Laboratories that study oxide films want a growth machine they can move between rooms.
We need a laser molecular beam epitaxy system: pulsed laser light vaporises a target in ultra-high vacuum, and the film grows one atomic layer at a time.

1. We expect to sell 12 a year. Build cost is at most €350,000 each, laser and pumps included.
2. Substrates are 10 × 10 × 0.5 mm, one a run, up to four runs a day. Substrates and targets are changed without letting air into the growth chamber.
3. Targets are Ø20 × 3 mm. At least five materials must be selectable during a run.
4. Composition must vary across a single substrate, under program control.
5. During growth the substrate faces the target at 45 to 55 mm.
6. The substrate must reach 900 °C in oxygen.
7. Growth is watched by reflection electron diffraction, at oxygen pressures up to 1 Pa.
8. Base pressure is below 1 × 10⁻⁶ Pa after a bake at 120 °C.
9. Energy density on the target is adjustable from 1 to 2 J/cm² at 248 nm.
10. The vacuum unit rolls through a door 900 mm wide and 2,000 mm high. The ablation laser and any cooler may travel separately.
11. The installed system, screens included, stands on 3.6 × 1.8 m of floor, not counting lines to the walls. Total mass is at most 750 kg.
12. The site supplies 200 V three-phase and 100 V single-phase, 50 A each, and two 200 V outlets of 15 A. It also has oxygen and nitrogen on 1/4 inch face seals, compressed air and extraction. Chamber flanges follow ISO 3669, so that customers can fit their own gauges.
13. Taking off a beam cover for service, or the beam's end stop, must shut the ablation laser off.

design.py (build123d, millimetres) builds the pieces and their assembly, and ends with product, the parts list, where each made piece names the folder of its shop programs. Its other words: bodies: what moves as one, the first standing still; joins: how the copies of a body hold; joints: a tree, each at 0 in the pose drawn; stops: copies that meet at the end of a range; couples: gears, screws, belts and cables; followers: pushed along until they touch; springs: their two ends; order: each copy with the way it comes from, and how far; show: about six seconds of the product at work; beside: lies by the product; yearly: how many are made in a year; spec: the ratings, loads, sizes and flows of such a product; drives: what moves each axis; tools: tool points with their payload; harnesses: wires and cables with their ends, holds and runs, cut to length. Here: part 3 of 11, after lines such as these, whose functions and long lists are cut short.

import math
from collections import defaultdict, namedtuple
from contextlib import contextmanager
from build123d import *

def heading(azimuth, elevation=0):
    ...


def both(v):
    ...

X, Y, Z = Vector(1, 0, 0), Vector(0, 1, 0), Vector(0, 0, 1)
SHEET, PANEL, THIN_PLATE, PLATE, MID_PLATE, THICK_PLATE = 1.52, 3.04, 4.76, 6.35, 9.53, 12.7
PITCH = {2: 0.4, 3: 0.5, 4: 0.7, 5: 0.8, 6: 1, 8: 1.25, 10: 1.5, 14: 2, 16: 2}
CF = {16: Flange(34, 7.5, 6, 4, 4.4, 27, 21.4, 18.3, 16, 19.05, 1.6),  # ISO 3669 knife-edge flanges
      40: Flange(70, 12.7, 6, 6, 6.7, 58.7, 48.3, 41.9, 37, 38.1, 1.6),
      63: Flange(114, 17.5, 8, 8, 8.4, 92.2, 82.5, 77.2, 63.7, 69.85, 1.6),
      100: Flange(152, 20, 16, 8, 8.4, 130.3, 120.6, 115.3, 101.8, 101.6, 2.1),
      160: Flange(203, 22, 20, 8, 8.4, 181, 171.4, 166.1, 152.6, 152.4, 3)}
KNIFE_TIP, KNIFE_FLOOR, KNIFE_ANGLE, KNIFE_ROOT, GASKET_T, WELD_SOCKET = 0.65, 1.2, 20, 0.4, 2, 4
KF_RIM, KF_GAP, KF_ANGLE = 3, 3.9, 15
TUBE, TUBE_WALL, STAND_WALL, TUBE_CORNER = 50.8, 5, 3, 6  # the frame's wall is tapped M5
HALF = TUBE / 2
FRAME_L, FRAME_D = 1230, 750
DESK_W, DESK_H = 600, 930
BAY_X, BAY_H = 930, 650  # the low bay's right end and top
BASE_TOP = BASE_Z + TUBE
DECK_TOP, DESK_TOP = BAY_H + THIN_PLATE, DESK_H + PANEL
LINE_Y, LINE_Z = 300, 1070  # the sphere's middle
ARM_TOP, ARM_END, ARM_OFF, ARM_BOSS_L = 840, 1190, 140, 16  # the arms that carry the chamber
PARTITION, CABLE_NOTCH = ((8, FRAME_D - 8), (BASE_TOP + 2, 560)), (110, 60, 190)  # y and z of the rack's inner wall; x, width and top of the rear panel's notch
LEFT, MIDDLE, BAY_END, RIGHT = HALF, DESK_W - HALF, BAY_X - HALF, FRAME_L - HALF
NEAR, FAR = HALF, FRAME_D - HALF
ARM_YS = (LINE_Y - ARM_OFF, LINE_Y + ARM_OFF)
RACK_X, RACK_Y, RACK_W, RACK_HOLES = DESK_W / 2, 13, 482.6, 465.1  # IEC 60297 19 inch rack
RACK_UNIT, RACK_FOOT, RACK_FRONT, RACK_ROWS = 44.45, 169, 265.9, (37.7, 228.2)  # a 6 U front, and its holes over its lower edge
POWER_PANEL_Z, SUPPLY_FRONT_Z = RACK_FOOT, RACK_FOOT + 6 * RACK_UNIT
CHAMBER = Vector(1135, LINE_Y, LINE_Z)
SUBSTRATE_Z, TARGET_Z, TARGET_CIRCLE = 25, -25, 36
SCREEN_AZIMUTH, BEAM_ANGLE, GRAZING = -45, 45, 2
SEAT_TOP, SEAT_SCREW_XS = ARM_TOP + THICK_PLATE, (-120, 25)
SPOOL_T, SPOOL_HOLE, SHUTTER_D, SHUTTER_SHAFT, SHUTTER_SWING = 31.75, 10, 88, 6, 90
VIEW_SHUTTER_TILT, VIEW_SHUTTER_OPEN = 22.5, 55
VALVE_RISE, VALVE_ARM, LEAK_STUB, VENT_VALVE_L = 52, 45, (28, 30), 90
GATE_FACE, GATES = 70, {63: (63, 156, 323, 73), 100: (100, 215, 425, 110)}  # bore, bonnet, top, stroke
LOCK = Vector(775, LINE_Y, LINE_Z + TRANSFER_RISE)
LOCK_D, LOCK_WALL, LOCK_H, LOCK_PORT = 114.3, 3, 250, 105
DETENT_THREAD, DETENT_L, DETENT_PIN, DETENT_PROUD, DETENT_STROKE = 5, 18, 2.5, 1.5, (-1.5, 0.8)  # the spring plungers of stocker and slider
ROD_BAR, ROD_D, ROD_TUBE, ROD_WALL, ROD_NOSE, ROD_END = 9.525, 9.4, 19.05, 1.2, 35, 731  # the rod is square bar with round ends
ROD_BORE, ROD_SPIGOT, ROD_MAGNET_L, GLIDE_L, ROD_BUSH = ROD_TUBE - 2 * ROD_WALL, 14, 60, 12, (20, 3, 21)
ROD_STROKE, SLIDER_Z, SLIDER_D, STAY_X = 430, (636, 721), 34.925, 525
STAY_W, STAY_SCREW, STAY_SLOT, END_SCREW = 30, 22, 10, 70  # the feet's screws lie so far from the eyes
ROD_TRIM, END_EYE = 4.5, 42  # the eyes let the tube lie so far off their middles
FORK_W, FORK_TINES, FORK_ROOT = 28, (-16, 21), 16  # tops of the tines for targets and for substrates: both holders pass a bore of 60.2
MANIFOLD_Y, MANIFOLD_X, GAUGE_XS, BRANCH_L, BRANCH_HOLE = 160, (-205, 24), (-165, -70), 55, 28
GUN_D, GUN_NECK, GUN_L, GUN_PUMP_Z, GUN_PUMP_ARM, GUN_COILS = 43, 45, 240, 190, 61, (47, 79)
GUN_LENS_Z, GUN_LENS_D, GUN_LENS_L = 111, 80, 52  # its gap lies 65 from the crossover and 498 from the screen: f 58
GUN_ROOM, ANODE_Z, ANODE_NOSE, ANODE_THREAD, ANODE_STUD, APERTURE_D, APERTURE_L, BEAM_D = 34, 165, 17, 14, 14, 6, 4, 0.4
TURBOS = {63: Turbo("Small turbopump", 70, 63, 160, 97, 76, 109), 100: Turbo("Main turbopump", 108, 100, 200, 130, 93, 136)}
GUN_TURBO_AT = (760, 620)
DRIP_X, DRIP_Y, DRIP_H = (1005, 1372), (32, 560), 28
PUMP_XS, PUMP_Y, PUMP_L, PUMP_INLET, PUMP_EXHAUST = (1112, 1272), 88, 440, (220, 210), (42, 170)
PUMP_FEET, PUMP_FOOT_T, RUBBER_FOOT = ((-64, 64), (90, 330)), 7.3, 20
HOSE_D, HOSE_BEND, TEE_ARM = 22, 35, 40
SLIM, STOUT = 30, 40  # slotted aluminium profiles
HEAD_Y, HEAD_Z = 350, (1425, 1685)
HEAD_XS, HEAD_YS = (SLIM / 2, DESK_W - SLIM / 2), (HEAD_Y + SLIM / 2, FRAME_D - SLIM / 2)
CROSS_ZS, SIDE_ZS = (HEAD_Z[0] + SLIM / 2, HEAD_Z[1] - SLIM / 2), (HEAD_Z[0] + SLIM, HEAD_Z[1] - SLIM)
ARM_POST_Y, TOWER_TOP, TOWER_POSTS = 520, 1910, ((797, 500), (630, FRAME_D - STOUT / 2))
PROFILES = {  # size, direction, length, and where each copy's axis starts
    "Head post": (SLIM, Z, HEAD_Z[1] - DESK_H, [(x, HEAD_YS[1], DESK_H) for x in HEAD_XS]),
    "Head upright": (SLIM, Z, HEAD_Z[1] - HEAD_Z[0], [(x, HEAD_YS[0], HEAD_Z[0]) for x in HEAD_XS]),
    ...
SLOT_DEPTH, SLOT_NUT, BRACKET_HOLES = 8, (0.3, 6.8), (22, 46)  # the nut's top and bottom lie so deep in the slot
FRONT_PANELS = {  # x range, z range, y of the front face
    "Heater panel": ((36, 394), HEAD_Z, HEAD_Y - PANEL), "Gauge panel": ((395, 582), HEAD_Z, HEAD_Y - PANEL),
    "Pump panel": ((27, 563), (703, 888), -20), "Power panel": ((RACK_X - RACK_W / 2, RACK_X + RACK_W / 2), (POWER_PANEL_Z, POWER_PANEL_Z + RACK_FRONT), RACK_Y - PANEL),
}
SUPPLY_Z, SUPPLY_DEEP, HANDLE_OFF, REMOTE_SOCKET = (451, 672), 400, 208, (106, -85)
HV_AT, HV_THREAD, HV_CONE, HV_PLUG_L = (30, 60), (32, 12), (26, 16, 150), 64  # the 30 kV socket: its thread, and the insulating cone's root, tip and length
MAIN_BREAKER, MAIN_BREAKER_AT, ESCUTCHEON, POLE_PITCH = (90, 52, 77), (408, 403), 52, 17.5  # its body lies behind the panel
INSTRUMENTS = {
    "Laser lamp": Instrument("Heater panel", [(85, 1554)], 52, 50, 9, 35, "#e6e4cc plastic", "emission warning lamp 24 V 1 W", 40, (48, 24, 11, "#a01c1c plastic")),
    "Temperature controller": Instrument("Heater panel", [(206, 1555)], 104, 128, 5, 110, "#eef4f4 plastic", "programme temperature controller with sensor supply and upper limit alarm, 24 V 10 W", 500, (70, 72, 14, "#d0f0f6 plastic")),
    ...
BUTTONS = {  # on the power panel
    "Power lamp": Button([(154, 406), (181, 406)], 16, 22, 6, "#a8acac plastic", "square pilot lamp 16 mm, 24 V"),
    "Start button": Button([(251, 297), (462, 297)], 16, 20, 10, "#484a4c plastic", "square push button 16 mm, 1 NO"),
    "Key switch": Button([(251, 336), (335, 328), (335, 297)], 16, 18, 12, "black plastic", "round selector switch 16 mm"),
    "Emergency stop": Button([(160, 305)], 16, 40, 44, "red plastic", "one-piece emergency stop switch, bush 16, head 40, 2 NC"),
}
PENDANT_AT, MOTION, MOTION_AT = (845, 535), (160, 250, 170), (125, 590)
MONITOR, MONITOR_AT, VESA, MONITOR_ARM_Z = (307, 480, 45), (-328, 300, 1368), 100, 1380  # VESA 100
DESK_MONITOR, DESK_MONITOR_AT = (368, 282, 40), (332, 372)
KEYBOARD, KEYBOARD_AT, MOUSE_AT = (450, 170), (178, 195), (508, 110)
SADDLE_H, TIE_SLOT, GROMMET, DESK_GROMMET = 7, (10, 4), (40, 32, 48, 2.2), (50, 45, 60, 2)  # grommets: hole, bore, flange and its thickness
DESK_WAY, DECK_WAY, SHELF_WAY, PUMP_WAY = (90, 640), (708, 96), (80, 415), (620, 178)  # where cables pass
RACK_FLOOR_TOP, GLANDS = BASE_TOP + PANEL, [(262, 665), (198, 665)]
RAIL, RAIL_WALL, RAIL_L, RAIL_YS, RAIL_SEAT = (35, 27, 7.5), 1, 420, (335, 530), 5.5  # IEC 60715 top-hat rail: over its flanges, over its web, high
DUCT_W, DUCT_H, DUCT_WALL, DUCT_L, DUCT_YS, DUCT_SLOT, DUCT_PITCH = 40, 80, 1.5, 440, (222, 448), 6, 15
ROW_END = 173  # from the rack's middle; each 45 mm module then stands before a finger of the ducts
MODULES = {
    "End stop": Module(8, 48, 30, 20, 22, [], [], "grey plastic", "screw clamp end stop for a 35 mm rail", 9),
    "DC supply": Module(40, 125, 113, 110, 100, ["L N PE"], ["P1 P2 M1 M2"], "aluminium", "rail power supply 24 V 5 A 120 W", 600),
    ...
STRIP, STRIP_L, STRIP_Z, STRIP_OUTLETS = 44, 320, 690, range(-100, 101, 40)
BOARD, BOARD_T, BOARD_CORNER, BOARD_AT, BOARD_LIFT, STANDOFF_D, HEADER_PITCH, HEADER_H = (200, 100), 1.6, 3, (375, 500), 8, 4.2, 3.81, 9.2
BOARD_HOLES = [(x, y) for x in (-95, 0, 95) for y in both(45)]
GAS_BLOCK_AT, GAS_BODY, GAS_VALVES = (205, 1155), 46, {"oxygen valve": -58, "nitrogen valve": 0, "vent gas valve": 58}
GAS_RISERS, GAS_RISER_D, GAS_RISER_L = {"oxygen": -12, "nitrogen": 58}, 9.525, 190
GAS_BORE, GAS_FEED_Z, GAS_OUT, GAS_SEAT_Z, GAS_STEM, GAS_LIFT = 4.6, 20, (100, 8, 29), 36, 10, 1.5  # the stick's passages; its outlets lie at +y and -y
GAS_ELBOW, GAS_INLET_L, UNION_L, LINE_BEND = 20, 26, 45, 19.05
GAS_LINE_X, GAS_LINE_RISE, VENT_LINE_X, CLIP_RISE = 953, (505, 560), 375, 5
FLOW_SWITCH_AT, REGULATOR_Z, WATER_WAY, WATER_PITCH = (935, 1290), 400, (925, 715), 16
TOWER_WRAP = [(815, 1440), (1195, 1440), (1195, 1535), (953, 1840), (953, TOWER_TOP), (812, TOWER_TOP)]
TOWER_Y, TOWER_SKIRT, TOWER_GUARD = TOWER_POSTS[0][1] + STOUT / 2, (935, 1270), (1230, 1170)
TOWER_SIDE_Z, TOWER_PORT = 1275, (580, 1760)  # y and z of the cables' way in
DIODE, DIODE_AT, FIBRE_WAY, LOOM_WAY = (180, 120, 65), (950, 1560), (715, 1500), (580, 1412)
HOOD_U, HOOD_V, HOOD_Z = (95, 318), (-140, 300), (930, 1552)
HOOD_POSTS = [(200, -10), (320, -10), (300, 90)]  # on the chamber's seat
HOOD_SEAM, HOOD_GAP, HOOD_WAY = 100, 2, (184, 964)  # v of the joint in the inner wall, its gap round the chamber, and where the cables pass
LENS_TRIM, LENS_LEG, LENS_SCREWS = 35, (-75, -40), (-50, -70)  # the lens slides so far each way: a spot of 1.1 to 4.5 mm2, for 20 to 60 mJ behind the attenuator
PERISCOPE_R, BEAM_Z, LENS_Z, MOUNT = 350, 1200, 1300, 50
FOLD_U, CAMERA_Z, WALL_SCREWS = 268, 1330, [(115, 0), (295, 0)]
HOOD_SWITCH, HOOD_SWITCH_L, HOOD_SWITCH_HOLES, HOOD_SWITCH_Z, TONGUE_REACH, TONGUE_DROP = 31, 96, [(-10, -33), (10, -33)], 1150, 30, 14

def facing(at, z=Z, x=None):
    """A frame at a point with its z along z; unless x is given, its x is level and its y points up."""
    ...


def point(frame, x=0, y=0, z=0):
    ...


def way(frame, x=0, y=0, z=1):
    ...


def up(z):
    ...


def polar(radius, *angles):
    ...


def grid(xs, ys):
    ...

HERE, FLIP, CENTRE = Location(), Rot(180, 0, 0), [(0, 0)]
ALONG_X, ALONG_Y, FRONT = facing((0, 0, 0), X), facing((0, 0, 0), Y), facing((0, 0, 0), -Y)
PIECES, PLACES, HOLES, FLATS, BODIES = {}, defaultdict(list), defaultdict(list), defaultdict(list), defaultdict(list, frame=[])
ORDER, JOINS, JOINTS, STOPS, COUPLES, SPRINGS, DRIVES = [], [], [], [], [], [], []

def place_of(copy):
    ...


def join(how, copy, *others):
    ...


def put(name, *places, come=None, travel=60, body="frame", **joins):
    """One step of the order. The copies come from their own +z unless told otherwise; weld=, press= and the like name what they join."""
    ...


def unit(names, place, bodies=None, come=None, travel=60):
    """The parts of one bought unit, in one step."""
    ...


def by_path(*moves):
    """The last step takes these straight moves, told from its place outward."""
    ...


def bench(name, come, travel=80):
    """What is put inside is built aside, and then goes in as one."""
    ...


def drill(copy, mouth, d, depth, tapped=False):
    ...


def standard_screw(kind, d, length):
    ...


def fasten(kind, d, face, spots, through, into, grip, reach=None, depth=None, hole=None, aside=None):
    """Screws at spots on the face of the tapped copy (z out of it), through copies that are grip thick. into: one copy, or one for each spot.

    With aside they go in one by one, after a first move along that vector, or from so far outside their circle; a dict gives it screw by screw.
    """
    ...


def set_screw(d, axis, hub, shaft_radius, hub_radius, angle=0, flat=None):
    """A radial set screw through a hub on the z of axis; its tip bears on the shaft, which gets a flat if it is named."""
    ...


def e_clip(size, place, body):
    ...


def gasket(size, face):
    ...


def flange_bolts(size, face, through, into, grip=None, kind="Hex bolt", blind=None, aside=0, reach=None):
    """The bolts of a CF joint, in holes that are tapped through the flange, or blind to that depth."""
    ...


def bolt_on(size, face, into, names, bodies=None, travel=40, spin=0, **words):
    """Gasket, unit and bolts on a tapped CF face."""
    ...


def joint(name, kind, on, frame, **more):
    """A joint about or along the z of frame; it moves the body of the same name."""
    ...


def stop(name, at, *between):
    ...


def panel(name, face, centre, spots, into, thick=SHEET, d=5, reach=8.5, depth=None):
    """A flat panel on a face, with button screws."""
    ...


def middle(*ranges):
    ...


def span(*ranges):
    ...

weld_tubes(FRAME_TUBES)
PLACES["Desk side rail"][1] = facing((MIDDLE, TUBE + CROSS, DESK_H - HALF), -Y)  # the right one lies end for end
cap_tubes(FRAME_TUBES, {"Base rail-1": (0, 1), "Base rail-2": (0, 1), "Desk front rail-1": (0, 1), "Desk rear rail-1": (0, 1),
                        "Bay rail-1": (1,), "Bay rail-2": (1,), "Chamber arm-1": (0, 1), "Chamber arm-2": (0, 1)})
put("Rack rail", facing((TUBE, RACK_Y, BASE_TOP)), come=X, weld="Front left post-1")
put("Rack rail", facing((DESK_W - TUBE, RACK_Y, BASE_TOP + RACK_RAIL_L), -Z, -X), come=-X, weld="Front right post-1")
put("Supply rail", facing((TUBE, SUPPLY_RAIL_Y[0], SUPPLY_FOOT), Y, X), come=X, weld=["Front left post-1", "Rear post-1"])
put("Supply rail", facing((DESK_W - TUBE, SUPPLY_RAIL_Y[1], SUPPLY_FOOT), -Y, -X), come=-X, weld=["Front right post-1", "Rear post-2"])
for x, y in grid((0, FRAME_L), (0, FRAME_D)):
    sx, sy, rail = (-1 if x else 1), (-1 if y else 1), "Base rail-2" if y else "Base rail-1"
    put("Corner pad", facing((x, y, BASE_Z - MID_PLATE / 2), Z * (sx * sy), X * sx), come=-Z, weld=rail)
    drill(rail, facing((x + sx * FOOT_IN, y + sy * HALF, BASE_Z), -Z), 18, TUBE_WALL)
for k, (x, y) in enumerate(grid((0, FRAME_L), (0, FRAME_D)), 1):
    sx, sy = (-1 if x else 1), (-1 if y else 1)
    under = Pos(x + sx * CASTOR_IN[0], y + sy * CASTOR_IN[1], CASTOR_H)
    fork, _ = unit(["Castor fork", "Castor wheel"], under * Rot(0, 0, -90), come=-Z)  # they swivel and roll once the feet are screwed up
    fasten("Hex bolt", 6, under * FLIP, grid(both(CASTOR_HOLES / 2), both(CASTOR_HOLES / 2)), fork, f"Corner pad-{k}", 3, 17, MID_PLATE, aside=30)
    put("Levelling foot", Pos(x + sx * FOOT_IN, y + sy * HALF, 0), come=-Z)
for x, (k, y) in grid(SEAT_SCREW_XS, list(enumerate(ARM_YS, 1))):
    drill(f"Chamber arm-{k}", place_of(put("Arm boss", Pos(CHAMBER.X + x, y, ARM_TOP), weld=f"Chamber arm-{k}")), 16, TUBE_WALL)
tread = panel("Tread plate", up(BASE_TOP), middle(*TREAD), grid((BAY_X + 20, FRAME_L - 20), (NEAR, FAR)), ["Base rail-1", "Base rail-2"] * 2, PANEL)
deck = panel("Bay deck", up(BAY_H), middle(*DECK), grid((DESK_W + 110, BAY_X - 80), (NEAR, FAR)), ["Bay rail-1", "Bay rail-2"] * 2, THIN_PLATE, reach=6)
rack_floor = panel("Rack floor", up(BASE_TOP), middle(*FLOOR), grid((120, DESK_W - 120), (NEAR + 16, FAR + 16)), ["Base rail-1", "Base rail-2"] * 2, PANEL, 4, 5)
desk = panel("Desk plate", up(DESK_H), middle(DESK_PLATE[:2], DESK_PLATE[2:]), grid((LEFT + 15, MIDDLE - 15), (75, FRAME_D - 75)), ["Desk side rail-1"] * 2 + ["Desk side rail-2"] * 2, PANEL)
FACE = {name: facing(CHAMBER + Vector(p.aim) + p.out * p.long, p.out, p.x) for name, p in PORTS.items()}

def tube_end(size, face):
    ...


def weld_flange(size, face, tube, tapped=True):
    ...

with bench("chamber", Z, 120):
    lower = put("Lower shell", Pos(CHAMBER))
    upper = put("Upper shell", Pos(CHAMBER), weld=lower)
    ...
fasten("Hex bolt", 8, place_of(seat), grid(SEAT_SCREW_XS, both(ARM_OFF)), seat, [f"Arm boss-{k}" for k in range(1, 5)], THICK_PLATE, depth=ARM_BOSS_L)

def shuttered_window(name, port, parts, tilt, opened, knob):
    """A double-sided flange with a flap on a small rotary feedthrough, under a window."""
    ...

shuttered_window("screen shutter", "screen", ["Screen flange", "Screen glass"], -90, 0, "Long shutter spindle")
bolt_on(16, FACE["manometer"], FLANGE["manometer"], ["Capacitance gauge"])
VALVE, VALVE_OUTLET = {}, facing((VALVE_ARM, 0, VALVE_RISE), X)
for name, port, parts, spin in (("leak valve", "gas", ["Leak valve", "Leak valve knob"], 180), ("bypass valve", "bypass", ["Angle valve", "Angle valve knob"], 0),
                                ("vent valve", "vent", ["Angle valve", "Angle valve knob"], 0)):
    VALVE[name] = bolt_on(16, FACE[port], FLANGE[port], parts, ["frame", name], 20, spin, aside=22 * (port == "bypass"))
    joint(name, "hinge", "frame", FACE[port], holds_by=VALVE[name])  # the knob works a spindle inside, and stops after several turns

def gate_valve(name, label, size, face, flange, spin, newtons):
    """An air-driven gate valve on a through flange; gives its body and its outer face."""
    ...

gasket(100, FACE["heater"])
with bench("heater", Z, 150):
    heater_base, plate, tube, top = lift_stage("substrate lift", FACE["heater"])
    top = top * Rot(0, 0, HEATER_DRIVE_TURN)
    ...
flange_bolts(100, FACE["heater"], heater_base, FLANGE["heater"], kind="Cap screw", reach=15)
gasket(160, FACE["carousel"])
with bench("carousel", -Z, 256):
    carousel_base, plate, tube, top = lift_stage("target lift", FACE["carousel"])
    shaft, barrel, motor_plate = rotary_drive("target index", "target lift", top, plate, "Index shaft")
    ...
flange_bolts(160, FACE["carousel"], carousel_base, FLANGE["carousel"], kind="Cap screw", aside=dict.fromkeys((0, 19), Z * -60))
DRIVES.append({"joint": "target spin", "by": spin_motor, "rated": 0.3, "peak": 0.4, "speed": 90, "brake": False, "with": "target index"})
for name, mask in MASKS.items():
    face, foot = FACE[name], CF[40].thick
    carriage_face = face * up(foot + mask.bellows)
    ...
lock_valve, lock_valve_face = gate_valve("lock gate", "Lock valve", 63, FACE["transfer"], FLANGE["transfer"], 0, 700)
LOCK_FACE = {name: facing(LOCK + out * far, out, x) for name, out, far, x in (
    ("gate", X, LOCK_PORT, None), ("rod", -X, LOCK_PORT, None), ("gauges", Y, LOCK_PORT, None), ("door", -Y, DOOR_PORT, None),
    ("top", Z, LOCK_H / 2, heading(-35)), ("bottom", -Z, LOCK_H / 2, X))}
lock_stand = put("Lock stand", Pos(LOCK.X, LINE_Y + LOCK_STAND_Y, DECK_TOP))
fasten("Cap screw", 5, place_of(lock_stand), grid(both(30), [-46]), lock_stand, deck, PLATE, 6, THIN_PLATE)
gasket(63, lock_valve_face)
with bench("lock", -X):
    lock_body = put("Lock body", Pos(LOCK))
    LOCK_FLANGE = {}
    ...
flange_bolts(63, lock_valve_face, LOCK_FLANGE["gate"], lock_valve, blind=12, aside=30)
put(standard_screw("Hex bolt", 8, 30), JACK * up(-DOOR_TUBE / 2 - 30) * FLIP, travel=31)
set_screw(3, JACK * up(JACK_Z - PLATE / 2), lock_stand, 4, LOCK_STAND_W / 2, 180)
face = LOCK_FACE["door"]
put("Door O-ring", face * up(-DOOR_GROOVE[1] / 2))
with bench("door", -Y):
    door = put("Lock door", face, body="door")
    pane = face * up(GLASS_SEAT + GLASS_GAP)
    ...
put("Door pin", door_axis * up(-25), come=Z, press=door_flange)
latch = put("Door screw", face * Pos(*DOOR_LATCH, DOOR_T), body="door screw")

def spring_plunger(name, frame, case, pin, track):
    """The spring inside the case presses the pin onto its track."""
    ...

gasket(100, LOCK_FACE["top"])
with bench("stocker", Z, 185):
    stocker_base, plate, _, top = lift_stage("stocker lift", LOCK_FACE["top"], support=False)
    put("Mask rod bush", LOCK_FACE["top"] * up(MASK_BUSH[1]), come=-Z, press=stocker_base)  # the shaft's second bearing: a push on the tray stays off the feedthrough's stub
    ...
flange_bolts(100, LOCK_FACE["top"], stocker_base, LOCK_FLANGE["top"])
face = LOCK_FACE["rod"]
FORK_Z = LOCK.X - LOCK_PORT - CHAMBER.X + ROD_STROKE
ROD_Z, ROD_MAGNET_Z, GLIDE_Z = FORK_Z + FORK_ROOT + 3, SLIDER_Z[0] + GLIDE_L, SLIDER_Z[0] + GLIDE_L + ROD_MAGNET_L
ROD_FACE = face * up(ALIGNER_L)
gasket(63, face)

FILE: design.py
with bench("transfer rod", -X):
    rod_flange = put("Rod flange", ROD_FACE)
    rod_tube = put("Rod tube", ROD_FACE * up(ROD_NOSE - 10), weld=rod_flange)
    put("Rod plug", face * up(ROD_END), weld=rod_tube)
    with bench("rod", X, ROD_END + 10):
        rod = put("Transfer rod", face * up(ROD_Z), body="transfer")
        rod_magnet = put("Rod magnet", face * up(ROD_MAGNET_Z), body="transfer", travel=90)  # it lies between the square's shoulder and the glide, which the clip holds
        put("Rod glide", face * up(GLIDE_Z), body="transfer", press=rod)
        e_clip(7, face * up(GLIDE_Z + GLIDE_L), "transfer")
    put("Rod bush", ROD_FACE * up(ROD_BUSH[1]), come=X, travel=110, press=rod_flange)
    put("CF40 gasket", ROD_FACE, come=X, travel=110)
    aligner = put("Port aligner", face, come=X, travel=110)
    flange_bolts(40, ROD_FACE, rod_flange, aligner, kind="Cap screw")
    fork = put("Transfer fork", face * up(FORK_Z), come=X, body="transfer")
    set_screw(4, face * up(FORK_Z + FORK_ROOT + 9), fork, ROD_D / 2, FORK_W / 2, flat=rod)
    stay_collar = put("Rod stay", face * up(LOCK.X - LOCK_PORT - STAY_X), travel=600)
    front_stop = put("Rod stop", face * up(SLIDER_Z[0] - ROD_STROKE - 10), travel=560)
    set_screw(4, place_of(front_stop) * up(5), front_stop, ROD_TUBE / 2, 14.3, 90)
    with bench("slider", -X, 110):
        slider = put("Rod slider", face * up(SLIDER_Z[0]), body="transfer")
        slider_magnet = put("Slider magnet", face * up(ROD_MAGNET_Z), body="transfer", travel=80, glue=slider)
        put("Slider bush", face * up(SLIDER_Z[0]), come=X, body="transfer", glue=slider)
        put("Slider bush", face * up(GLIDE_Z), body="transfer", glue=slider)
    CLICK = face * up(GLIDE_Z + GLIDE_L / 2) * facing((-ROD_TUBE / 2 - DETENT_PROUD, 0, 0), X)
    click = unit(["Detent plunger", "Detent pin"], CLICK, ["transfer", "hand-over stop"], -way(CLICK), 15)
    drill(slider, CLICK * up(DETENT_PROUD + (ROD_TUBE - SLIDER_D) / 2) * FLIP, DETENT_THREAD, 5, True)
    join("magnet", rod_magnet, slider_magnet)  # they move as one without touching
    rear_stop = put("Rod end bracket", face * up(SLIDER_Z[1]))
    for angle in (90, 210, 330):  # three screws are run up to the tube where the aligner has put it
        radial = place_of(rear_stop) * Rot(0, 0, angle) * facing((0, 0, PLATE / 2), X)
        drill(rear_stop, radial * up(END_EYE / 2), 4, (END_EYE - ROD_TUBE) / 2, True)
        put(standard_screw("Button screw", 4, 16), radial * up(ROD_TUBE / 2 + 16), travel=17)
    sensor_face = face * Pos(0, -78, SLIDER_Z[1])
    parked = put("Rod sensor", sensor_face, come=X)
    fasten("Button screw", 4, sensor_face, grid([0], both(8)), rear_stop, parked, PLATE, 10)
flange_bolts(63, face, aligner, LOCK_FLANGE["rod"])
fasten("Button screw", 3, Pos(STAY_X + STAY_SCREW, LINE_Y, DESK_TOP), CENTRE, stay_collar, desk, PANEL, PANEL, PANEL)
fasten("Cap screw", 5, Pos(place_of(rear_stop).position.X + END_SCREW, LINE_Y, DESK_H), CENTRE, rear_stop, "Desk side rail-1", PLATE, 6)
joint("transfer", "slide", "frame", face * up(SLIDER_Z[0]) * FLIP, range=[0, ROD_STROKE], after={"lock gate": GATES[63][3]}, holds_by="hand")
stop("transfer", 0, slider, rear_stop)
stop("transfer", ROD_STROKE, slider, front_stop)
spring_plunger("hand-over stop", CLICK, *click, rod_tube)

# The lock's gauges, vent valve and burst disc stand on a manifold behind the rod
MANIFOLD = LOCK + Y * MANIFOLD_Y
GAUGE_FACES = [facing(MANIFOLD + X * x + Z * BRANCH_L) for x in GAUGE_XS]
vent_face = facing(MANIFOLD + X * (MANIFOLD_X[0] + WELD_SOCKET - CF[40].thick), -X)
gasket(40, LOCK_FACE["gauges"])
with bench("manifold", Y):
    manifold = put("Manifold tube", facing(MANIFOLD, X))
    put("Burst disc", facing(MANIFOLD + X * MANIFOLD_X[1], X), weld=manifold)
    branch_flanges = [weld_flange(40, f, put("Manifold branch", tube_end(40, f), weld=manifold)) for f in (facing(MANIFOLD - Y * BRANCH_L, -Y), *GAUGE_FACES)]
    vent_flange = weld_flange(40, vent_face, manifold)
flange_bolts(40, LOCK_FACE["gauges"] * FLIP, LOCK_FLANGE["gauges"], branch_flanges[0], aside=30)
for name, f, flange in zip(("Cold cathode gauge", "Pirani gauge"), GAUGE_FACES, branch_flanges[1:]):
    bolt_on(40, f, flange, [name])
bolt_on(40, vent_face, vent_flange, ["Lock vent valve"])

# ---- RHEED gun
face = FACE["gun"]
GUN_PUMP_FACE = face * up(GUN_PUMP_Z) * FRONT * up(GUN_PUMP_ARM)
gasket(16, face)
with bench("gun", way(face)):
    gun = put("Gun body", face)
    gun_port = weld_flange(16, GUN_PUMP_FACE, put("Small port tube", tube_end(16, GUN_PUMP_FACE), weld=gun))
    gun_flange = weld_flange(40, face * up(GUN_L), gun)
    gun_lens = put("Gun lens", face * up(GUN_LENS_Z), come=-way(face), travel=GUN_PUMP_Z)
    set_screw(4, place_of(gun_lens) * up(GUN_LENS_L + 4), gun_lens, GUN_D / 2, 28, 90)
    for z in reversed(GUN_COILS):  # two X-Y deflectors: together they tilt the beam to its grazing angle, and shift it across the substrate
        set_screw(3, face * up(z + 4), put("Gun coil", face * up(z), come=-way(face), travel=z + 35), GUN_D / 2, 28, 90)
    with bench("anode", way(face), 110):
        anode = put("Gun anode", face * up(ANODE_Z))
        put("Gun aperture", face * up(ANODE_Z - ANODE_STUD), come=-way(face), travel=10, press=anode)
    bolt_on(40, face * up(GUN_L), gun_flange, ["Gun cathode"], travel=60)
flange_bolts(16, face, gun, FLANGE["gun"], aside=dict.fromkeys((4, 5), Z * -40))


# ---- Pumps
def turbopump(name, size, place, rpm, come=None):
    t = TURBOS[size]
    case, rotor = unit([f"{t.label} case", f"{t.label} rotor"], place, ["frame", name], come, 30)
    joint(name, "hinge", "frame", place * up(t.high / 2))
    DRIVES.append({"joint": name, "by": [case, rotor], "rated": size / 5000, "peak": size / 3000, "speed": 6 * rpm, "brake": False})
    return case, place * facing((t.arm, 0, t.port_z), X)


main_valve, face = gate_valve("main gate", "Main valve", 100, FACE["pump"], FLANGE["pump"], 180, 900)
gasket(100, face)
BYPASS_FACE = face * up(SPOOL_T / 2) * ALONG_X * up(CF[100].d / 2 + 28)
with bench("bypass spool", Y):
    spool = put("Side port spool", face)
    bypass_stub = put("Bypass stub", BYPASS_FACE * FLIP, come=way(BYPASS_FACE), weld=spool)
gasket(100, face * up(SPOOL_T))
main_pump, main_backing = turbopump("main rotor", 100, face * up(SPOOL_T) * Rot(0, 0, -90), 60000)
flange_bolts(100, face, [spool, main_pump], main_valve, SPOOL_T + CF[100].thick, blind=16, aside=35)

face = LOCK_FACE["bottom"]
gasket(63, face)
lock_pump, lock_backing = turbopump("lock rotor", 63, face, 90000)
flange_bolts(63, face, lock_pump, LOCK_FLANGE["bottom"], blind=11, aside={1: X * 45, 2: X * -45})

face = Pos(*GUN_TURBO_AT, DECK_TOP + TURBOS[63].high)
gun_pump, gun_backing = turbopump("gun rotor", 63, face * FLIP, 90000, Z)
fasten("Cap screw", 5, Pos(*GUN_TURBO_AT, DECK_TOP) * FLIP, polar(38, 30, 150, 270), deck, gun_pump, THIN_PLATE)
gasket(63, face)
gun_reducer = put("Gun reducer", face)
flange_bolts(63, face * FLIP, gun_pump, gun_reducer)
GUN_HOSE_FACE = face * up(CF[63].thick)

# The tray's bolts go into bosses that are welded on oil-tight; the rotary pumps stand in it on rubber feet, and lift out from under the carousel
DRIP_FLOOR = BASE_TOP + PANEL + THIN_PLATE
DRIP_FACE, DRIP_BOLTS = Pos(DRIP_X[0] + 25, *middle(DRIP_Y), DRIP_FLOOR) * FLIP, grid([0], both(160))
with bench("drip tray", X, 250):
    drip_tray = put("Drip tray", Pos(*middle(DRIP_X, DRIP_Y), BASE_TOP + PANEL))
    drip_bosses = put("Arm boss", *[DRIP_FACE * Pos(*spot) for spot in DRIP_BOLTS], come=Z, weld=drip_tray)
fasten("Hex bolt", 8, DRIP_FACE, DRIP_BOLTS, [drip_tray, tread], drip_bosses, THIN_PLATE + PANEL, 18, ARM_BOSS_L, aside=Z * -80)
PUMPS = [Pos(x, PUMP_Y, DRIP_FLOOR + RUBBER_FOOT) for x in PUMP_XS]
pump_bodies = []
for k, place in enumerate(PUMPS, 1):
    with bench(f"rotary pump {k}", Z, 30):
        pump_bodies.append(unit(["Rotary pump", "Rotary pump cover"], place)[0])
        for foot in put("Pump foot", *[place * Pos(*spot) * FLIP for spot in grid(*PUMP_FEET)], travel=10, rests=drip_tray):
            drill(pump_bodies[-1], place_of(foot), 6, PUMP_FOOT_T, True)
INLETS, EXHAUSTS = ([place * Pos(0, *port) for place in PUMPS] for port in (PUMP_INLET, PUMP_EXHAUST))


def clamp_on(name, place, *ends, come=None):
    """A piece on one or two KF flanges, each (size, face, the copy that has it), with centring rings and clamps."""
    for size, face, _ in ends:
        unit([f"KF{size} ring", f"KF{size} seal"], face * up(KF_GAP / 2), travel=10)
    copy = put(name, place, come=come, travel=12)
    for size, face, other in ends:
        between, cramped = face * up(KF_GAP / 2) * Rot(0, 0, -90), other in VALVE["bypass valve"]
        for side in (between, between * FLIP):
            put(f"KF{size} jaw", side, come=way(side, 0, 1, 0), travel=30, clamp=[copy, other])
            if cramped:
                by_path(way(side, 0, 18, 0), Z * math.copysign(40, way(side, 0, 1, 0).Z))
        put(f"KF{size} bolt", between, come=way(between, 1, 0, 0), travel=15)
        if cramped:
            by_path(way(between, 15, 0, 0), Z * 50)
    return copy


def hose(name, first, second, *through):
    """A bellows hose between two KF flanges; it leaves each along its axis."""
    a, b = (face * up(KF_GAP) for _, face, _ in (first, second))
    HOSES[name] = (first[0], second[0], a.inverse() * b, [(a.inverse() * Pos(p)).position for p in through])
    clamp_on(name, a, first, second, come=way(b))


HOSES = {}
for name, face, pump in zip(("Large mist filter", "Small mist filter"), EXHAUSTS, pump_bodies):
    clamp_on(name, face * up(KF_GAP), (25, face, pump))
# Chamber and gun, which are open to each other, share the first rotary pump. The lock has the second to itself, and is vented with its two pumps stopped
TEE = facing(point(main_backing, z=KF_GAP), way(main_backing), -Y)
TEE_PORTS = (facing((0, 0, 2 * TEE_ARM), Z, Y), facing((0, TEE_ARM, TEE_ARM), Y, Z))
tee = clamp_on("Foreline tee", TEE, (16, main_backing, main_pump))
tee_end, tee_side = (TEE * port for port in TEE_PORTS)
a, b = tee_end.position, point(INLETS[0], z=70)
hose("Main foreline", (16, tee_end, tee), (25, INLETS[0], pump_bodies[0]), (a.X, a.Y, b.Z), b)
a, b, x = point(lock_backing, z=50), point(INLETS[1], z=174), BAY_X + 61
hose("Lock foreline", (16, lock_backing, lock_pump), (25, INLETS[1], pump_bodies[1]), a, (x, a.Y, a.Z + a.X - x), (x, a.Y, b.Z), (x, 440, b.Z), (b.X, 440, b.Z), b)
a, b = point(gun_backing, z=150), tee_side.position
hose("Gun foreline", (16, gun_backing, gun_pump), (16, tee_side, tee), a, (a.X, a.Y, b.Z), (a.X, b.Y, b.Z))
bypass_outlet = place_of(VALVE["bypass valve"][0]) * VALVE_OUTLET
a, b = point(bypass_outlet, z=65), point(BYPASS_FACE, z=70)
hose("Bypass hose", (16, bypass_outlet, VALVE["bypass valve"][0]), (16, BYPASS_FACE, bypass_stub), a, a + heading(135) * 80, (b.X, b.Y, a.Z), b)
gasket(40, GUN_HOSE_FACE)
gasket(16, GUN_PUMP_FACE)
gun_hose = put("Gun hose", GUN_HOSE_FACE, come=Y, travel=120)
flange_bolts(40, GUN_HOSE_FACE, gun_hose, gun_reducer, blind=11, aside=30)
flange_bolts(16, GUN_PUMP_FACE, gun_hose, gun_port)
join("rests", unit(["Desk monitor", "Desk monitor screen"], facing((*DESK_MONITOR_AT, DESK_TOP), -Y))[0], desk)
by_path(Vector(-50, 0, 70), Y * 420)

# ---- Gas lines: welded to the stick, they part at a face seal before each valve
STICK = facing((GAS_BLOCK_AT[0], FRAME_D, GAS_BLOCK_AT[1]), -Y)
LEAK_INLET, VENT_INLET = place_of(VALVE["leak valve"][0]) * facing((LEAK_STUB[0], 0, LEAK_STUB[1]), X), vent_face * up(VENT_VALVE_L)
LINE_CLIP = facing((TOWER_POSTS[1][0], TOWER_POSTS[1][1] - STOUT / 2, LEAK_INLET.position.Z), -Y)
a, b, c = point(STICK, *GAS_OUT), point(LINE_CLIP, z=CLIP_RISE), point(STICK, GAS_OUT[0], -GAS_OUT[1], GAS_OUT[2])
GAS_LINES = {"Process gas line": [a, Vector(GAS_LINE_RISE[0], a.Y, a.Z), Vector(GAS_LINE_RISE[1], b.Y, b.Z), Vector(GAS_LINE_X, b.Y, b.Z),
                                  point(LEAK_INLET, z=(GAS_LINE_X - LEAK_INLET.position.X) / way(LEAK_INLET).X), point(LEAK_INLET, z=UNION_L)],
             "Vent gas line": [c, Vector(VENT_LINE_X, c.Y, c.Z), Vector(VENT_LINE_X, c.Y, LOCK.Z), Vector(VENT_LINE_X, MANIFOLD.Y, LOCK.Z), point(VENT_INLET, z=UNION_L)]}
for name, inlet, valve in (("Vent gas line", VENT_INLET, "Lock vent valve-1"), ("Process gas line", LEAK_INLET, VALVE["leak valve"][0])):
    union = put("Face seal union", inlet, come=Z, travel=25, weld=valve)
    put(name, Pos(GAS_LINES[name][0]), travel=250, weld=union)

bolt_on(40, FACE["ion gauge"], FLANGE["ion gauge"], ["Ion gauge"], travel=70)  # it stands over the process gas line


# ---- Instrument head: slotted profiles, screwed through into their tapped ends
def profile(name, number=0, come=Z):
    _, along, _, starts = PROFILES[name]
    return put(name, facing(starts[number], along), come=come)


def end_screw(rail, far, through):
    length = PROFILES[rail.rpartition("-")[0]][2]
    fasten("Button screw", 8, place_of(rail) * (up(length) if far else FLIP), CENTRE, through, rail, SLIM)


def profile_panel(name, face, centre, spots, into, thick=SHEET):
    """A panel whose screws are tapped into the floors of the slots."""
    return panel(name, face, centre, spots, into, thick, 4, reach=SLOT_DEPTH + 6.5, depth=SLOT_DEPTH + 7)


def slot_nut(post, toward):
    """It is slid in at the post's foot, for the bracket's two screws."""
    size = PROFILES[post.rpartition("-")[0]][0]
    return put("Slot nut", facing(place_of(post).position + toward * (size / 2), Z, toward), come=-Z, travel=70)


def post_bracket(nut, onto, wall, through_deck=False):
    foot = place_of(nut)
    bracket = put("Post bracket", foot)
    packing = THIN_PLATE * through_deck
    fasten("Cap screw", 5, foot * up(-packing), grid(BRACKET_HOLES, [0]), [bracket] + [deck] * through_deck, onto, 6 + packing, 9.5, wall, aside=Z * 45)
    fasten("Button screw", 6, foot * ALONG_X * up(-SLOT_NUT[0]), grid([0], BRACKET_HOLES), bracket, nut, 6 + SLOT_NUT[0], 7, *span(SLOT_NUT), aside=Z * 45)


def grommet(face, sheet):
    """face lies on the sheet, with z out of it."""
    drill(sheet, face, GROMMET[0], SHEET)
    return put("Grommet", face, travel=15, snap=sheet)


with bench("head frame", Z):
    head_posts = [profile("Head post")]
    rear_rails = [profile("Head rail", k, X) for k in (2, 3)]
    head_posts.append(profile("Head post", 1, X))
    side_rails = [profile("Head side rail", k, -Y) for k in range(4)]
    uprights = [profile("Head upright", k, -Y) for k in range(2)]
    front_rails = [profile("Head rail", k, -Y) for k in (0, 1)]
    arm_post = profile("Arm post", come=-Z)
    for side, level in grid((0, 1), (0, 1)):
        end_screw(rear_rails[level], side, head_posts[side])
        end_screw(front_rails[level], side, uprights[side])
        end_screw(side_rails[2 * side + level], 0, uprights[side])
        end_screw(side_rails[2 * side + level], 1, head_posts[side])
    end_screw(arm_post, 1, side_rails[0])
    nuts = [slot_nut(head_posts[0], X), slot_nut(head_posts[1], -X), slot_nut(arm_post, -Y)]
for nut, rail in zip(nuts, ("Desk rear rail-1", "Desk rear rail-1", "Desk side rail-1")):
    post_bracket(nut, rail, 7)
SHELF_Z, HEAD_MIDDLE = HEAD_Z[0] + SLIM, (DESK_W / 2, (HEAD_Y + FRAME_D) / 2)
BOARD_FOOT = Pos(*BOARD_AT, SHELF_Z)
with bench("head shelf", Y):
    shelf = put("Head shelf", Pos(*HEAD_MIDDLE, SHELF_Z))
    standoffs = put("Standoff", *[BOARD_FOOT * Pos(*spot) for spot in BOARD_HOLES], come=-Z, travel=12, press=shelf)  # self-clinching: the sheet flows into an undercut
    board = put("Interlock board", BOARD_FOOT * up(BOARD_LIFT))
    fasten("Button screw", 3, place_of(board), BOARD_HOLES, board, standoffs, BOARD_T, 5, hole=3.2)
    for spot in BOARD_HOLES:
        drill(shelf, BOARD_FOOT * Pos(*spot, SHEET), STANDOFF_D, SHEET)
by_path(Y * 420)
grommet(Pos(*SHELF_WAY, SHELF_Z + SHEET), shelf)
fasten("Button screw", 4, up(SHELF_Z), grid((120, DESK_W - 120), HEAD_YS), shelf, [front_rails[0], rear_rails[0]] * 2, SHEET, SLOT_DEPTH + 6.5, SLOT_DEPTH + 7, aside=0)
motion = put("Motion controller", Pos(*MOTION_AT, SHELF_Z + SHEET), travel=240)
fasten("Button screw", 4, place_of(motion) * FLIP, [(-50, -100), (50, 100)], shelf, motion, SHEET, aside=Z * -40)


def panel_face(name):
    return facing((0, FRONT_PANELS[name][2], 0), -Y)


def instrument_screws(i):
    return grid(both(i.wide / 2 - 4.5), [4.5 - i.high / 2])


def instrument_panel(name):
    """A front panel with its instruments and buttons."""
    face = panel_face(name)
    copy = put(name, face * Pos(*middle(*FRONT_PANELS[name][:2])))
    for label, i in INSTRUMENTS.items():
        for spot in i.spots * (i.panel == name):
            case = unit([label, label + " face"] if i.display[3] else [label], face * Pos(*spot), travel=i.deep + 5)[0]
            fasten("Button screw", 3, face * Pos(*spot), instrument_screws(i), case, copy, 3, PANEL, PANEL)
            by_path(way(face) * (i.proud + 4))
    for label, b in BUTTONS.items() if name == "Power panel" else ():
        put(label, *[face * Pos(*spot) for spot in b.spots])
        put(f"Panel nut M{b.bush}", *[face * Pos(*spot, -PANEL) * FLIP for spot in b.spots])
    return copy


for name, xs in (("Heater panel", (60, 380)), ("Gauge panel", (420, 540))):
    with bench(name.lower(), -Y, 130):
        copy = instrument_panel(name)
    fasten("Button screw", 4, panel_face(name) * up(-PANEL), grid(xs, CROSS_ZS), copy, front_rails * 2, PANEL, SLOT_DEPTH + 6.5, SLOT_DEPTH + 7)
BACK = facing((0, FRAME_D, 0), Y)
HEAD_BACK, GAS_PANEL, SCREEN_PANEL = ((-DESK_W, 0), (SHELF_Z + 2, HEAD_Z[1])), ((-362, 0), (DESK_H + 2, SHELF_Z)), ((-FRAME_D, -ARM_POST_Y - 20), (DESK_H + 2, HEAD_Z[0]))
gas_panel = profile_panel("Gas panel", BACK, middle(*GAS_PANEL), [(-HEAD_XS[0], 1020), (-HEAD_XS[0], 1380), (-340, CROSS_ZS[0])], [head_posts[0]] * 2 + rear_rails[:1])
GAS_INLETS = {gas: (x, -GAS_RISER_L - GAS_ELBOW / 2) for gas, x in GAS_RISERS.items()}
gas_block, *knobs = unit(["Gas valve block", *["Gas valve knob"] * len(GAS_VALVES)], STICK, ["frame", *GAS_VALVES])
PLACES["Gas valve knob"] = [STICK * Pos(x, 0) for x in GAS_VALVES.values()]
join("weld", gas_block, *[f"{name}-1" for name in GAS_LINES])
fasten("Button screw", 5, STICK * FLIP, grid(both(70), [0]), gas_panel, gas_block, SHEET)
put("Panel nut M16", *[STICK * Pos(*spot, -SHEET) * FLIP for spot in GAS_INLETS.values()])
for spot in GAS_INLETS.values():
    drill(gas_panel, STICK * Pos(*spot), 16.5, SHEET)
for name, knob in zip(GAS_VALVES, knobs):
    joint(name, "screw", "frame", place_of(knob) * up(GAS_SEAT_Z), pitch=PITCH[GAS_STEM], range=[0, 360 * GAS_LIFT / PITCH[GAS_STEM]])
    stop(name, 0, knob, gas_block)
profile_panel("Desk side screen", facing((0, 0, 0), -X), middle(*SCREEN_PANEL), grid([-HEAD_YS[1]], (1040, 1360)), head_posts[0])


# ---- Switchgear
def rail_row(label, y, *names):
    """A top-hat rail on the rack's floor, with its modules side by side between two end stops."""
    names, place, copies = ("End stop", *names, "End stop"), Pos(RACK_X, y, RACK_FLOOR_TOP), []
    x = ROW_END - sum(MODULES[name].wide for name in names)
    with bench(label, Z):
        rail = put("Top-hat rail", place)
        for name in names:
            fitting = {"come": X * math.copysign(1, x), "travel": RAIL_L, "clamp": rail} if name == "End stop" else {"travel": 130, "snap": rail}
            copies.append(put(name, place * Pos(x + MODULES[name].wide / 2, 0, RAIL[2] - RAIL_SEAT), **fitting))
            x += MODULES[name].wide
    fasten("Button screw", 3, place, grid(both(RAIL_L / 2 - 10), [0]), rail, rack_floor, RAIL_WALL, 5, PANEL, aside=Z * 140)
    return copies[1:-1]


def earth_stud(on, at, out, wall, travel=10):
    drill(on, facing(at, out), 5, wall + 2, True)
    return put("Earth stud", facing(at, out), travel=travel)


dc_supply, safety_relay, process_contactor, *pump_gear, main_contactor = rail_row(
    "switchgear", RAIL_YS[0], "DC supply", "Safety relay", *["Contactor"] * 3, *["Motor breaker"] * 2, "Contactor")
BLOCKS = dict(zip(("control", "100 V", "200 V", "head", "process", "pump 1", "pump 2"), rail_row("terminals", RAIL_YS[1], *["Terminal block"] * 7)))
ducts = put("Wiring duct", *[Pos(RACK_X, y, RACK_FLOOR_TOP) for y in DUCT_YS], travel=150)
for duct in ducts:
    fasten("Button screw", 3, place_of(duct), grid(both(DUCT_L / 2 - 60), [0]), duct, rack_floor, DUCT_WALL, 5, PANEL, aside=Z * DUCT_H)
glands = put("Mains gland", *[Pos(*spot, RACK_FLOOR_TOP) for spot in GLANDS])
put("Panel nut M32", *[Pos(*spot, BASE_TOP) * FLIP for spot in GLANDS], travel=70)
strips = []
for post, x, out in (("Rear post-1", TUBE, X), ("Rear post-2", DESK_W - TUBE, -X)):
    strips.append(put("Socket strip", facing((x, FAR, STRIP_Z), out)))
    fasten("Button screw", 5, place_of(strips[-1]), grid([0], both(STRIP_L / 2 + 9)), strips[-1], post, 2, 8)
INNER_WALL = facing((DESK_W, 0, 0), X)
partition = panel("Rack partition", INNER_WALL, middle(*PARTITION), grid((NEAR + 5, FAR - 5), (215, 535)), ["Front right post-1"] * 2 + ["Rear post-2"] * 2)
grommet(INNER_WALL * Pos(*PUMP_WAY, SHEET), partition)
for plate, spot, top in ((desk, DESK_WAY, DESK_TOP), (deck, DECK_WAY, DECK_TOP)):
    drill(plate, place_of(put("Desk grommet", Pos(*spot, top), travel=15, press=plate)), DESK_GROMMET[0], THIN_PLATE)
EARTHS = {"frame": earth_stud("Cross rail-2", (MIDDLE, 540, BASE_TOP), Z, TUBE_WALL, 150),
          "arm": earth_stud("Chamber arm-2", (BAY_END, ARM_YS[1] + HALF, ARM_TOP - HALF), Y, TUBE_WALL),
          "chamber": earth_stud(seat, (CHAMBER.X - 80, ARM_YS[1] - 8, SEAT_TOP), Z, THICK_PLATE)}

# ---- Rack
RACK_FACE, RACK_XS, RACK_RAILS = facing((0, RACK_Y, 0), -Y), [RACK_X + x for x in both(RACK_HOLES / 2)], ["Rack rail-1"] * 2 + ["Rack rail-2"] * 2
with bench("power panel", -Y, 110):
    power_panel = instrument_panel("Power panel")
    main_breaker = put("Main breaker", RACK_FACE * Pos(*MAIN_BREAKER_AT), come=Y, travel=25)
    fasten("Button screw", 3, place_of(main_breaker), grid(both(2 * POLE_PITCH), [0]), power_panel, main_breaker, PANEL, 4, 5)
    for x in both(HANDLE_OFF):
        handle = put("Rack handle", panel_face("Power panel") * Pos(RACK_X + x, POWER_PANEL_Z + RACK_FRONT / 2))
        fasten("Cap screw", 4, place_of(handle) * FLIP, grid([0], both(115)), power_panel, handle, PANEL, 9)
    EARTHS["panel"] = earth_stud(power_panel, (RACK_X + HANDLE_OFF + 10, RACK_Y, 250), Y, PANEL)
    panel_pads = put("Tie mount", *[facing((x, RACK_Y, 235), Y, Z) for x in (205, 400)], glue=power_panel)
fasten("Button screw", 5, RACK_FACE, grid(RACK_XS, [POWER_PANEL_Z + z for z in RACK_ROWS]), power_panel, RACK_RAILS, PANEL, 7)
for duct in ducts:
    put("Duct lid", place_of(duct) * up(DUCT_H), travel=80, snap=duct)
gun_supply = put("Gun supply", RACK_FACE * Pos(RACK_X, *middle(SUPPLY_Z)), travel=430)
fasten("Button screw", 5, RACK_FACE, grid(RACK_XS, [SUPPLY_FRONT_Z + z for z in RACK_ROWS]), gun_supply, RACK_RAILS, 3, 7)
HV_SOCKET = facing((*HV_AT, -SUPPLY_DEEP), -Z)
hv_plug = put("HV plug", place_of(gun_supply) * HV_SOCKET, travel=HV_CONE[2] + 5)
PUMP_PANEL_SPOTS = grid((38, 557), (725, 860))
put("Panel spacer", *[FRONT * Pos(*spot) for spot in PUMP_PANEL_SPOTS])
with bench("pump panel", -Y, 220):
    pump_panel = instrument_panel("Pump panel")
fasten("Button screw", 4, FRONT, PUMP_PANEL_SPOTS, pump_panel, ["Front left post-1"] * 2 + ["Front right post-1"] * 2, -FRONT_PANELS["Pump panel"][2])

# ---- Screens and computer
arm_face = facing((0, ARM_POST_Y, MONITOR_ARM_Z), -X)
monitor_arm = put("Monitor arm", Pos(arm_face.position), come=-X)
fasten("Cap screw", 6, arm_face, grid([0], both(38)), monitor_arm, arm_post, 6, 14, 15)
monitor = unit(["Monitor", "Monitor screen"], facing(MONITOR_AT, -Y))[0]
fasten("Cap screw", 4, facing((MONITOR_AT[0], MONITOR_AT[1] + MONITOR[2], MONITOR_ARM_Z), Y), grid(both(VESA / 2), both(VESA / 2)), monitor_arm, monitor, 4)
put("Keyboard", Pos(*KEYBOARD_AT, DESK_TOP), travel=20, rests=desk)
put("Mouse", Pos(*MOUSE_AT, DESK_TOP) * Rot(0, 0, 35), rests=desk)


# ---- Tower
tower_posts = []
for k, (onto, wall) in enumerate(((deck, THIN_PLATE), ("Cross rail-5", 7))):
    with bench(f"tower post {k + 1}", Z, 60):
        tower_posts.append(profile("Tower post", k))
        nut = slot_nut(tower_posts[-1], -Y)
    post_bracket(nut, onto, wall, through_deck=onto != deck)
line_clip = put("Line clip", LINE_CLIP, travel=20, clamp="Process gas line-1")
fasten("Button screw", 4, LINE_CLIP, [(0, -13)], line_clip, tower_posts[1], 2, SLOT_DEPTH + 6.5, SLOT_DEPTH + 7)

TOWER = facing((TOWER_WRAP[-1][0], TOWER_Y, TOWER_WRAP[0][1]), -Y)
TOWER_SPACERS, TOWER_ROWS = [(1150, 1475), (886, 1775), (966, 1775)], (1320, 1870)
with bench("tower hood", Y):
    tower_front = put("Tower front", TOWER)
    tower_wrap = put("Tower wrap", TOWER * up(-PANEL), come=Y, weld=tower_front)
    tower_side = put("Tower side", TOWER * up(-PANEL) * ALONG_X, come=Y, weld=[tower_front, tower_wrap])
    grommet(facing((TOWER_WRAP[-1][0], *TOWER_PORT), -X), tower_side)
    grommet(facing((TOWER_WRAP[-1][0], *LOOM_WAY), -X), tower_side)
    grommet(facing((*WATER_WAY, TOWER_WRAP[0][1]), -Z), tower_wrap)
    grommet(facing((TOWER_WRAP[1][0], *FIBRE_WAY), X), tower_wrap)
    inside = facing((0, TOWER_Y + PANEL, 0), -Y)
    tower_spacers = put("Tower spacer", *[inside * Pos(*spot) * FLIP for spot in TOWER_SPACERS])
    fasten("Button screw", 6, inside, TOWER_SPACERS, tower_front, tower_spacers, PANEL)
fasten("Cap screw", 6, facing((TOWER_POSTS[0][0], TOWER_Y, 0), Y), grid([0], TOWER_ROWS), tower_front, tower_posts[0], PANEL, 18, 20)
with bench("tower back", Y, 120):
    tower_back = put("Tower back", TOWER * up(TOWER_Y - FRAME_D))
    diode = put("Diode laser", facing((DIODE_AT[0], FRAME_D, DIODE_AT[1]), -Y))
    fasten("Button screw", 5, place_of(diode) * FLIP, grid(both(75), both(45)), tower_back, diode, PANEL, 7)
    cut_out = put("Thermal cut-out", place_of(diode) * Pos(-25, 0, DIODE[2]), travel=15)
    drill(diode, place_of(cut_out), 4, 8, True)
    flow_switch = put("Flow switch", facing((FLOW_SWITCH_AT[0], FRAME_D, FLOW_SWITCH_AT[1]), -Y))
    fasten("Button screw", 4, place_of(flow_switch) * FLIP, grid([0], both(20)), tower_back, flow_switch, PANEL, 5)
fasten("Button screw", 6, BACK, [(-x, z) for x, z in TOWER_SPACERS], tower_back, tower_spacers, PANEL)
fasten("Cap screw", 6, BACK, grid([-TOWER_POSTS[1][0]], TOWER_ROWS), tower_back, tower_posts[1], PANEL, 18, 20)

# ---- Optics hood: two mirrors and a lens bring the beam down onto the target; a camera watches the RHEED screen by a third
HOOD = facing((CHAMBER.X, LINE_Y, 0), Z, heading(SCREEN_AZIMUTH))
U, V = way(HOOD, 1, 0, 0), way(HOOD, 0, 1, 0)
BEAM_U = PERISCOPE_R * U.X
HOOD_IN = ((HOOD_U[0] + SHEET, HOOD_U[1] - SHEET), (HOOD_V[0] + SHEET, HOOD_V[1]))
FLOOR_TOP, LID_Z = HOOD_Z[0] + MID_PLATE, HOOD_Z[1] - MID_PLATE
EDGE_ZS, WALL = (HOOD_Z[0] + MID_PLATE / 2, HOOD_Z[1] - MID_PLATE / 2), HOOD * facing((0, HOOD_V[1], 0), -Y)
hood_posts = put("Hood post", *[place_of(seat) * Pos(x, y, THICK_PLATE) for x, y in HOOD_POSTS])
hood_floor = put("Hood floor", HOOD * up(HOOD_Z[0]), come=U, travel=150)
fasten("Cap screw", 6, Pos(CHAMBER.X, LINE_Y, HOOD_Z[0]), HOOD_POSTS, hood_floor, hood_posts, MID_PLATE)
fold = HOOD * Pos(FOLD_U, 0, LINE_Z + SUBSTRATE_Z)
fold_stand = put("Fold mirror stand", fold, come=U)
fasten("Button screw", 6, HOOD * Pos(FOLD_U - 8, 0, FLOOR_TOP), grid([0], both(22)), fold_stand, hood_floor, PANEL, MID_PLATE, MID_PLATE)
put("Fold mirror", fold * Rot(0, -45, 0), come=Z, glue=fold_stand)
PERISCOPE = Vector(CHAMBER.X + PERISCOPE_R, LINE_Y, 0)
MIRRORS = {"Lower mirror bracket": facing(PERISCOPE + Z * BEAM_Z, V + Z, U),
           "Upper mirror bracket": facing(PERISCOPE + Z * (LINE_Z + TARGET_Z + PERISCOPE_R * math.tan(math.radians(BEAM_ANGLE))), -heading(0, BEAM_ANGLE) - Z, Y)}
with bench("optics", U, 150):
    wall = put("Optics plate", WALL * Pos(0, HOOD_Z[0]))
    for name, mirror in MIRRORS.items():
        bracket = put(name, HOOD * up(mirror.position.Z), come=-V)
        fasten("Cap screw", 5, WALL * Pos(298, mirror.position.Z), grid([0], both(18)), bracket, wall, PANEL, MID_PLATE, MID_PLATE)
        mount = unit(["Mirror mount", "Laser mirror"], mirror, come=-way(mirror, 1, 0, 0), travel=20)[0]
        fasten("Cap screw", 4, mirror * facing((MOUNT / 2, 0, -15), X), grid(both(12), [0]), bracket, mount, PANEL, 9)
    lens_shelf = put("Lens shelf", HOOD * Pos(BEAM_U, BEAM_U, LENS_Z), come=-V)
    fasten("Cap screw", 5, WALL * Pos(BEAM_U, LENS_Z), grid(middle(LENS_LEG), LENS_SCREWS), lens_shelf, wall, PANEL, MID_PLATE, MID_PLATE)
    lens_cell = unit(["Lens cell", "Lens"], place_of(lens_shelf), travel=20)[0]
    fasten("Cap screw", 4, place_of(lens_shelf) * FLIP, grid(both(25), [0]), lens_shelf, lens_cell, PANEL, 9, 9, aside=-V * 60)
    hood_switch = put("Hood switch", WALL * Pos(HOOD_IN[0][1] - TONGUE_REACH - HOOD_SWITCH / 2, HOOD_SWITCH_Z))
    fasten("Button screw", 4, place_of(hood_switch), HOOD_SWITCH_HOLES, hood_switch, wall, 8, MID_PLATE, MID_PLATE, aside=-V * HOOD_SWITCH)
fasten("Cap screw", 5, WALL * Pos(0, EDGE_ZS[0]) * FLIP, WALL_SCREWS, wall, hood_floor, MID_PLATE, 11)
with bench("hood lid", U, 150):
    hood_lid = put("Hood lid", HOOD * up(LID_Z))
    hanger = put("Camera hanger", HOOD * Pos(FOLD_U, 0, LID_Z), come=-Z)
    fasten("Cap screw", 5, place_of(hanger) * FLIP, grid(both(10), [-48]), hanger, hood_lid, PANEL, MID_PLATE, MID_PLATE)
    camera = put("RHEED camera", HOOD * Pos(FOLD_U, 0, CAMERA_Z), come=-V)
    fasten("Cap screw", 4, place_of(camera) * facing((0, 22, 75), Y), grid([0], both(12)), hanger, camera, PANEL, 9)
fasten("Cap screw", 5, WALL * Pos(0, EDGE_ZS[1]) * FLIP, WALL_SCREWS, wall, hood_lid, MID_PLATE, 11)
HOOD_ENDS = [hood_floor, hood_lid] * 2
INNER_FACE = HOOD * facing((HOOD_IN[0][0], 0, 0), -X)
for name, come, outer, seam in (("Hood inner sheet", -V, -122, HOOD_SEAM - 20), ("Hood baffle", V, 270, HOOD_SEAM + 20)):  # the two close round the chamber
    half = put(name, HOOD * Pos(HOOD_U[0], 0, LINE_Z), come=come, travel=130)
    fasten("Button screw", 4, INNER_FACE, [*grid([-outer], EDGE_ZS), (-seam, EDGE_ZS[1])], half, [hood_floor, hood_lid, hood_lid], SHEET)
grommet(INNER_FACE * Pos(-HOOD_WAY[0], HOOD_WAY[1], SHEET), half)
shuttered_window("view shutter", "view", ["Viewport flange", "Viewport glass", "Viewport filter"], VIEW_SHUTTER_TILT, VIEW_SHUTTER_OPEN, "Shutter spindle")
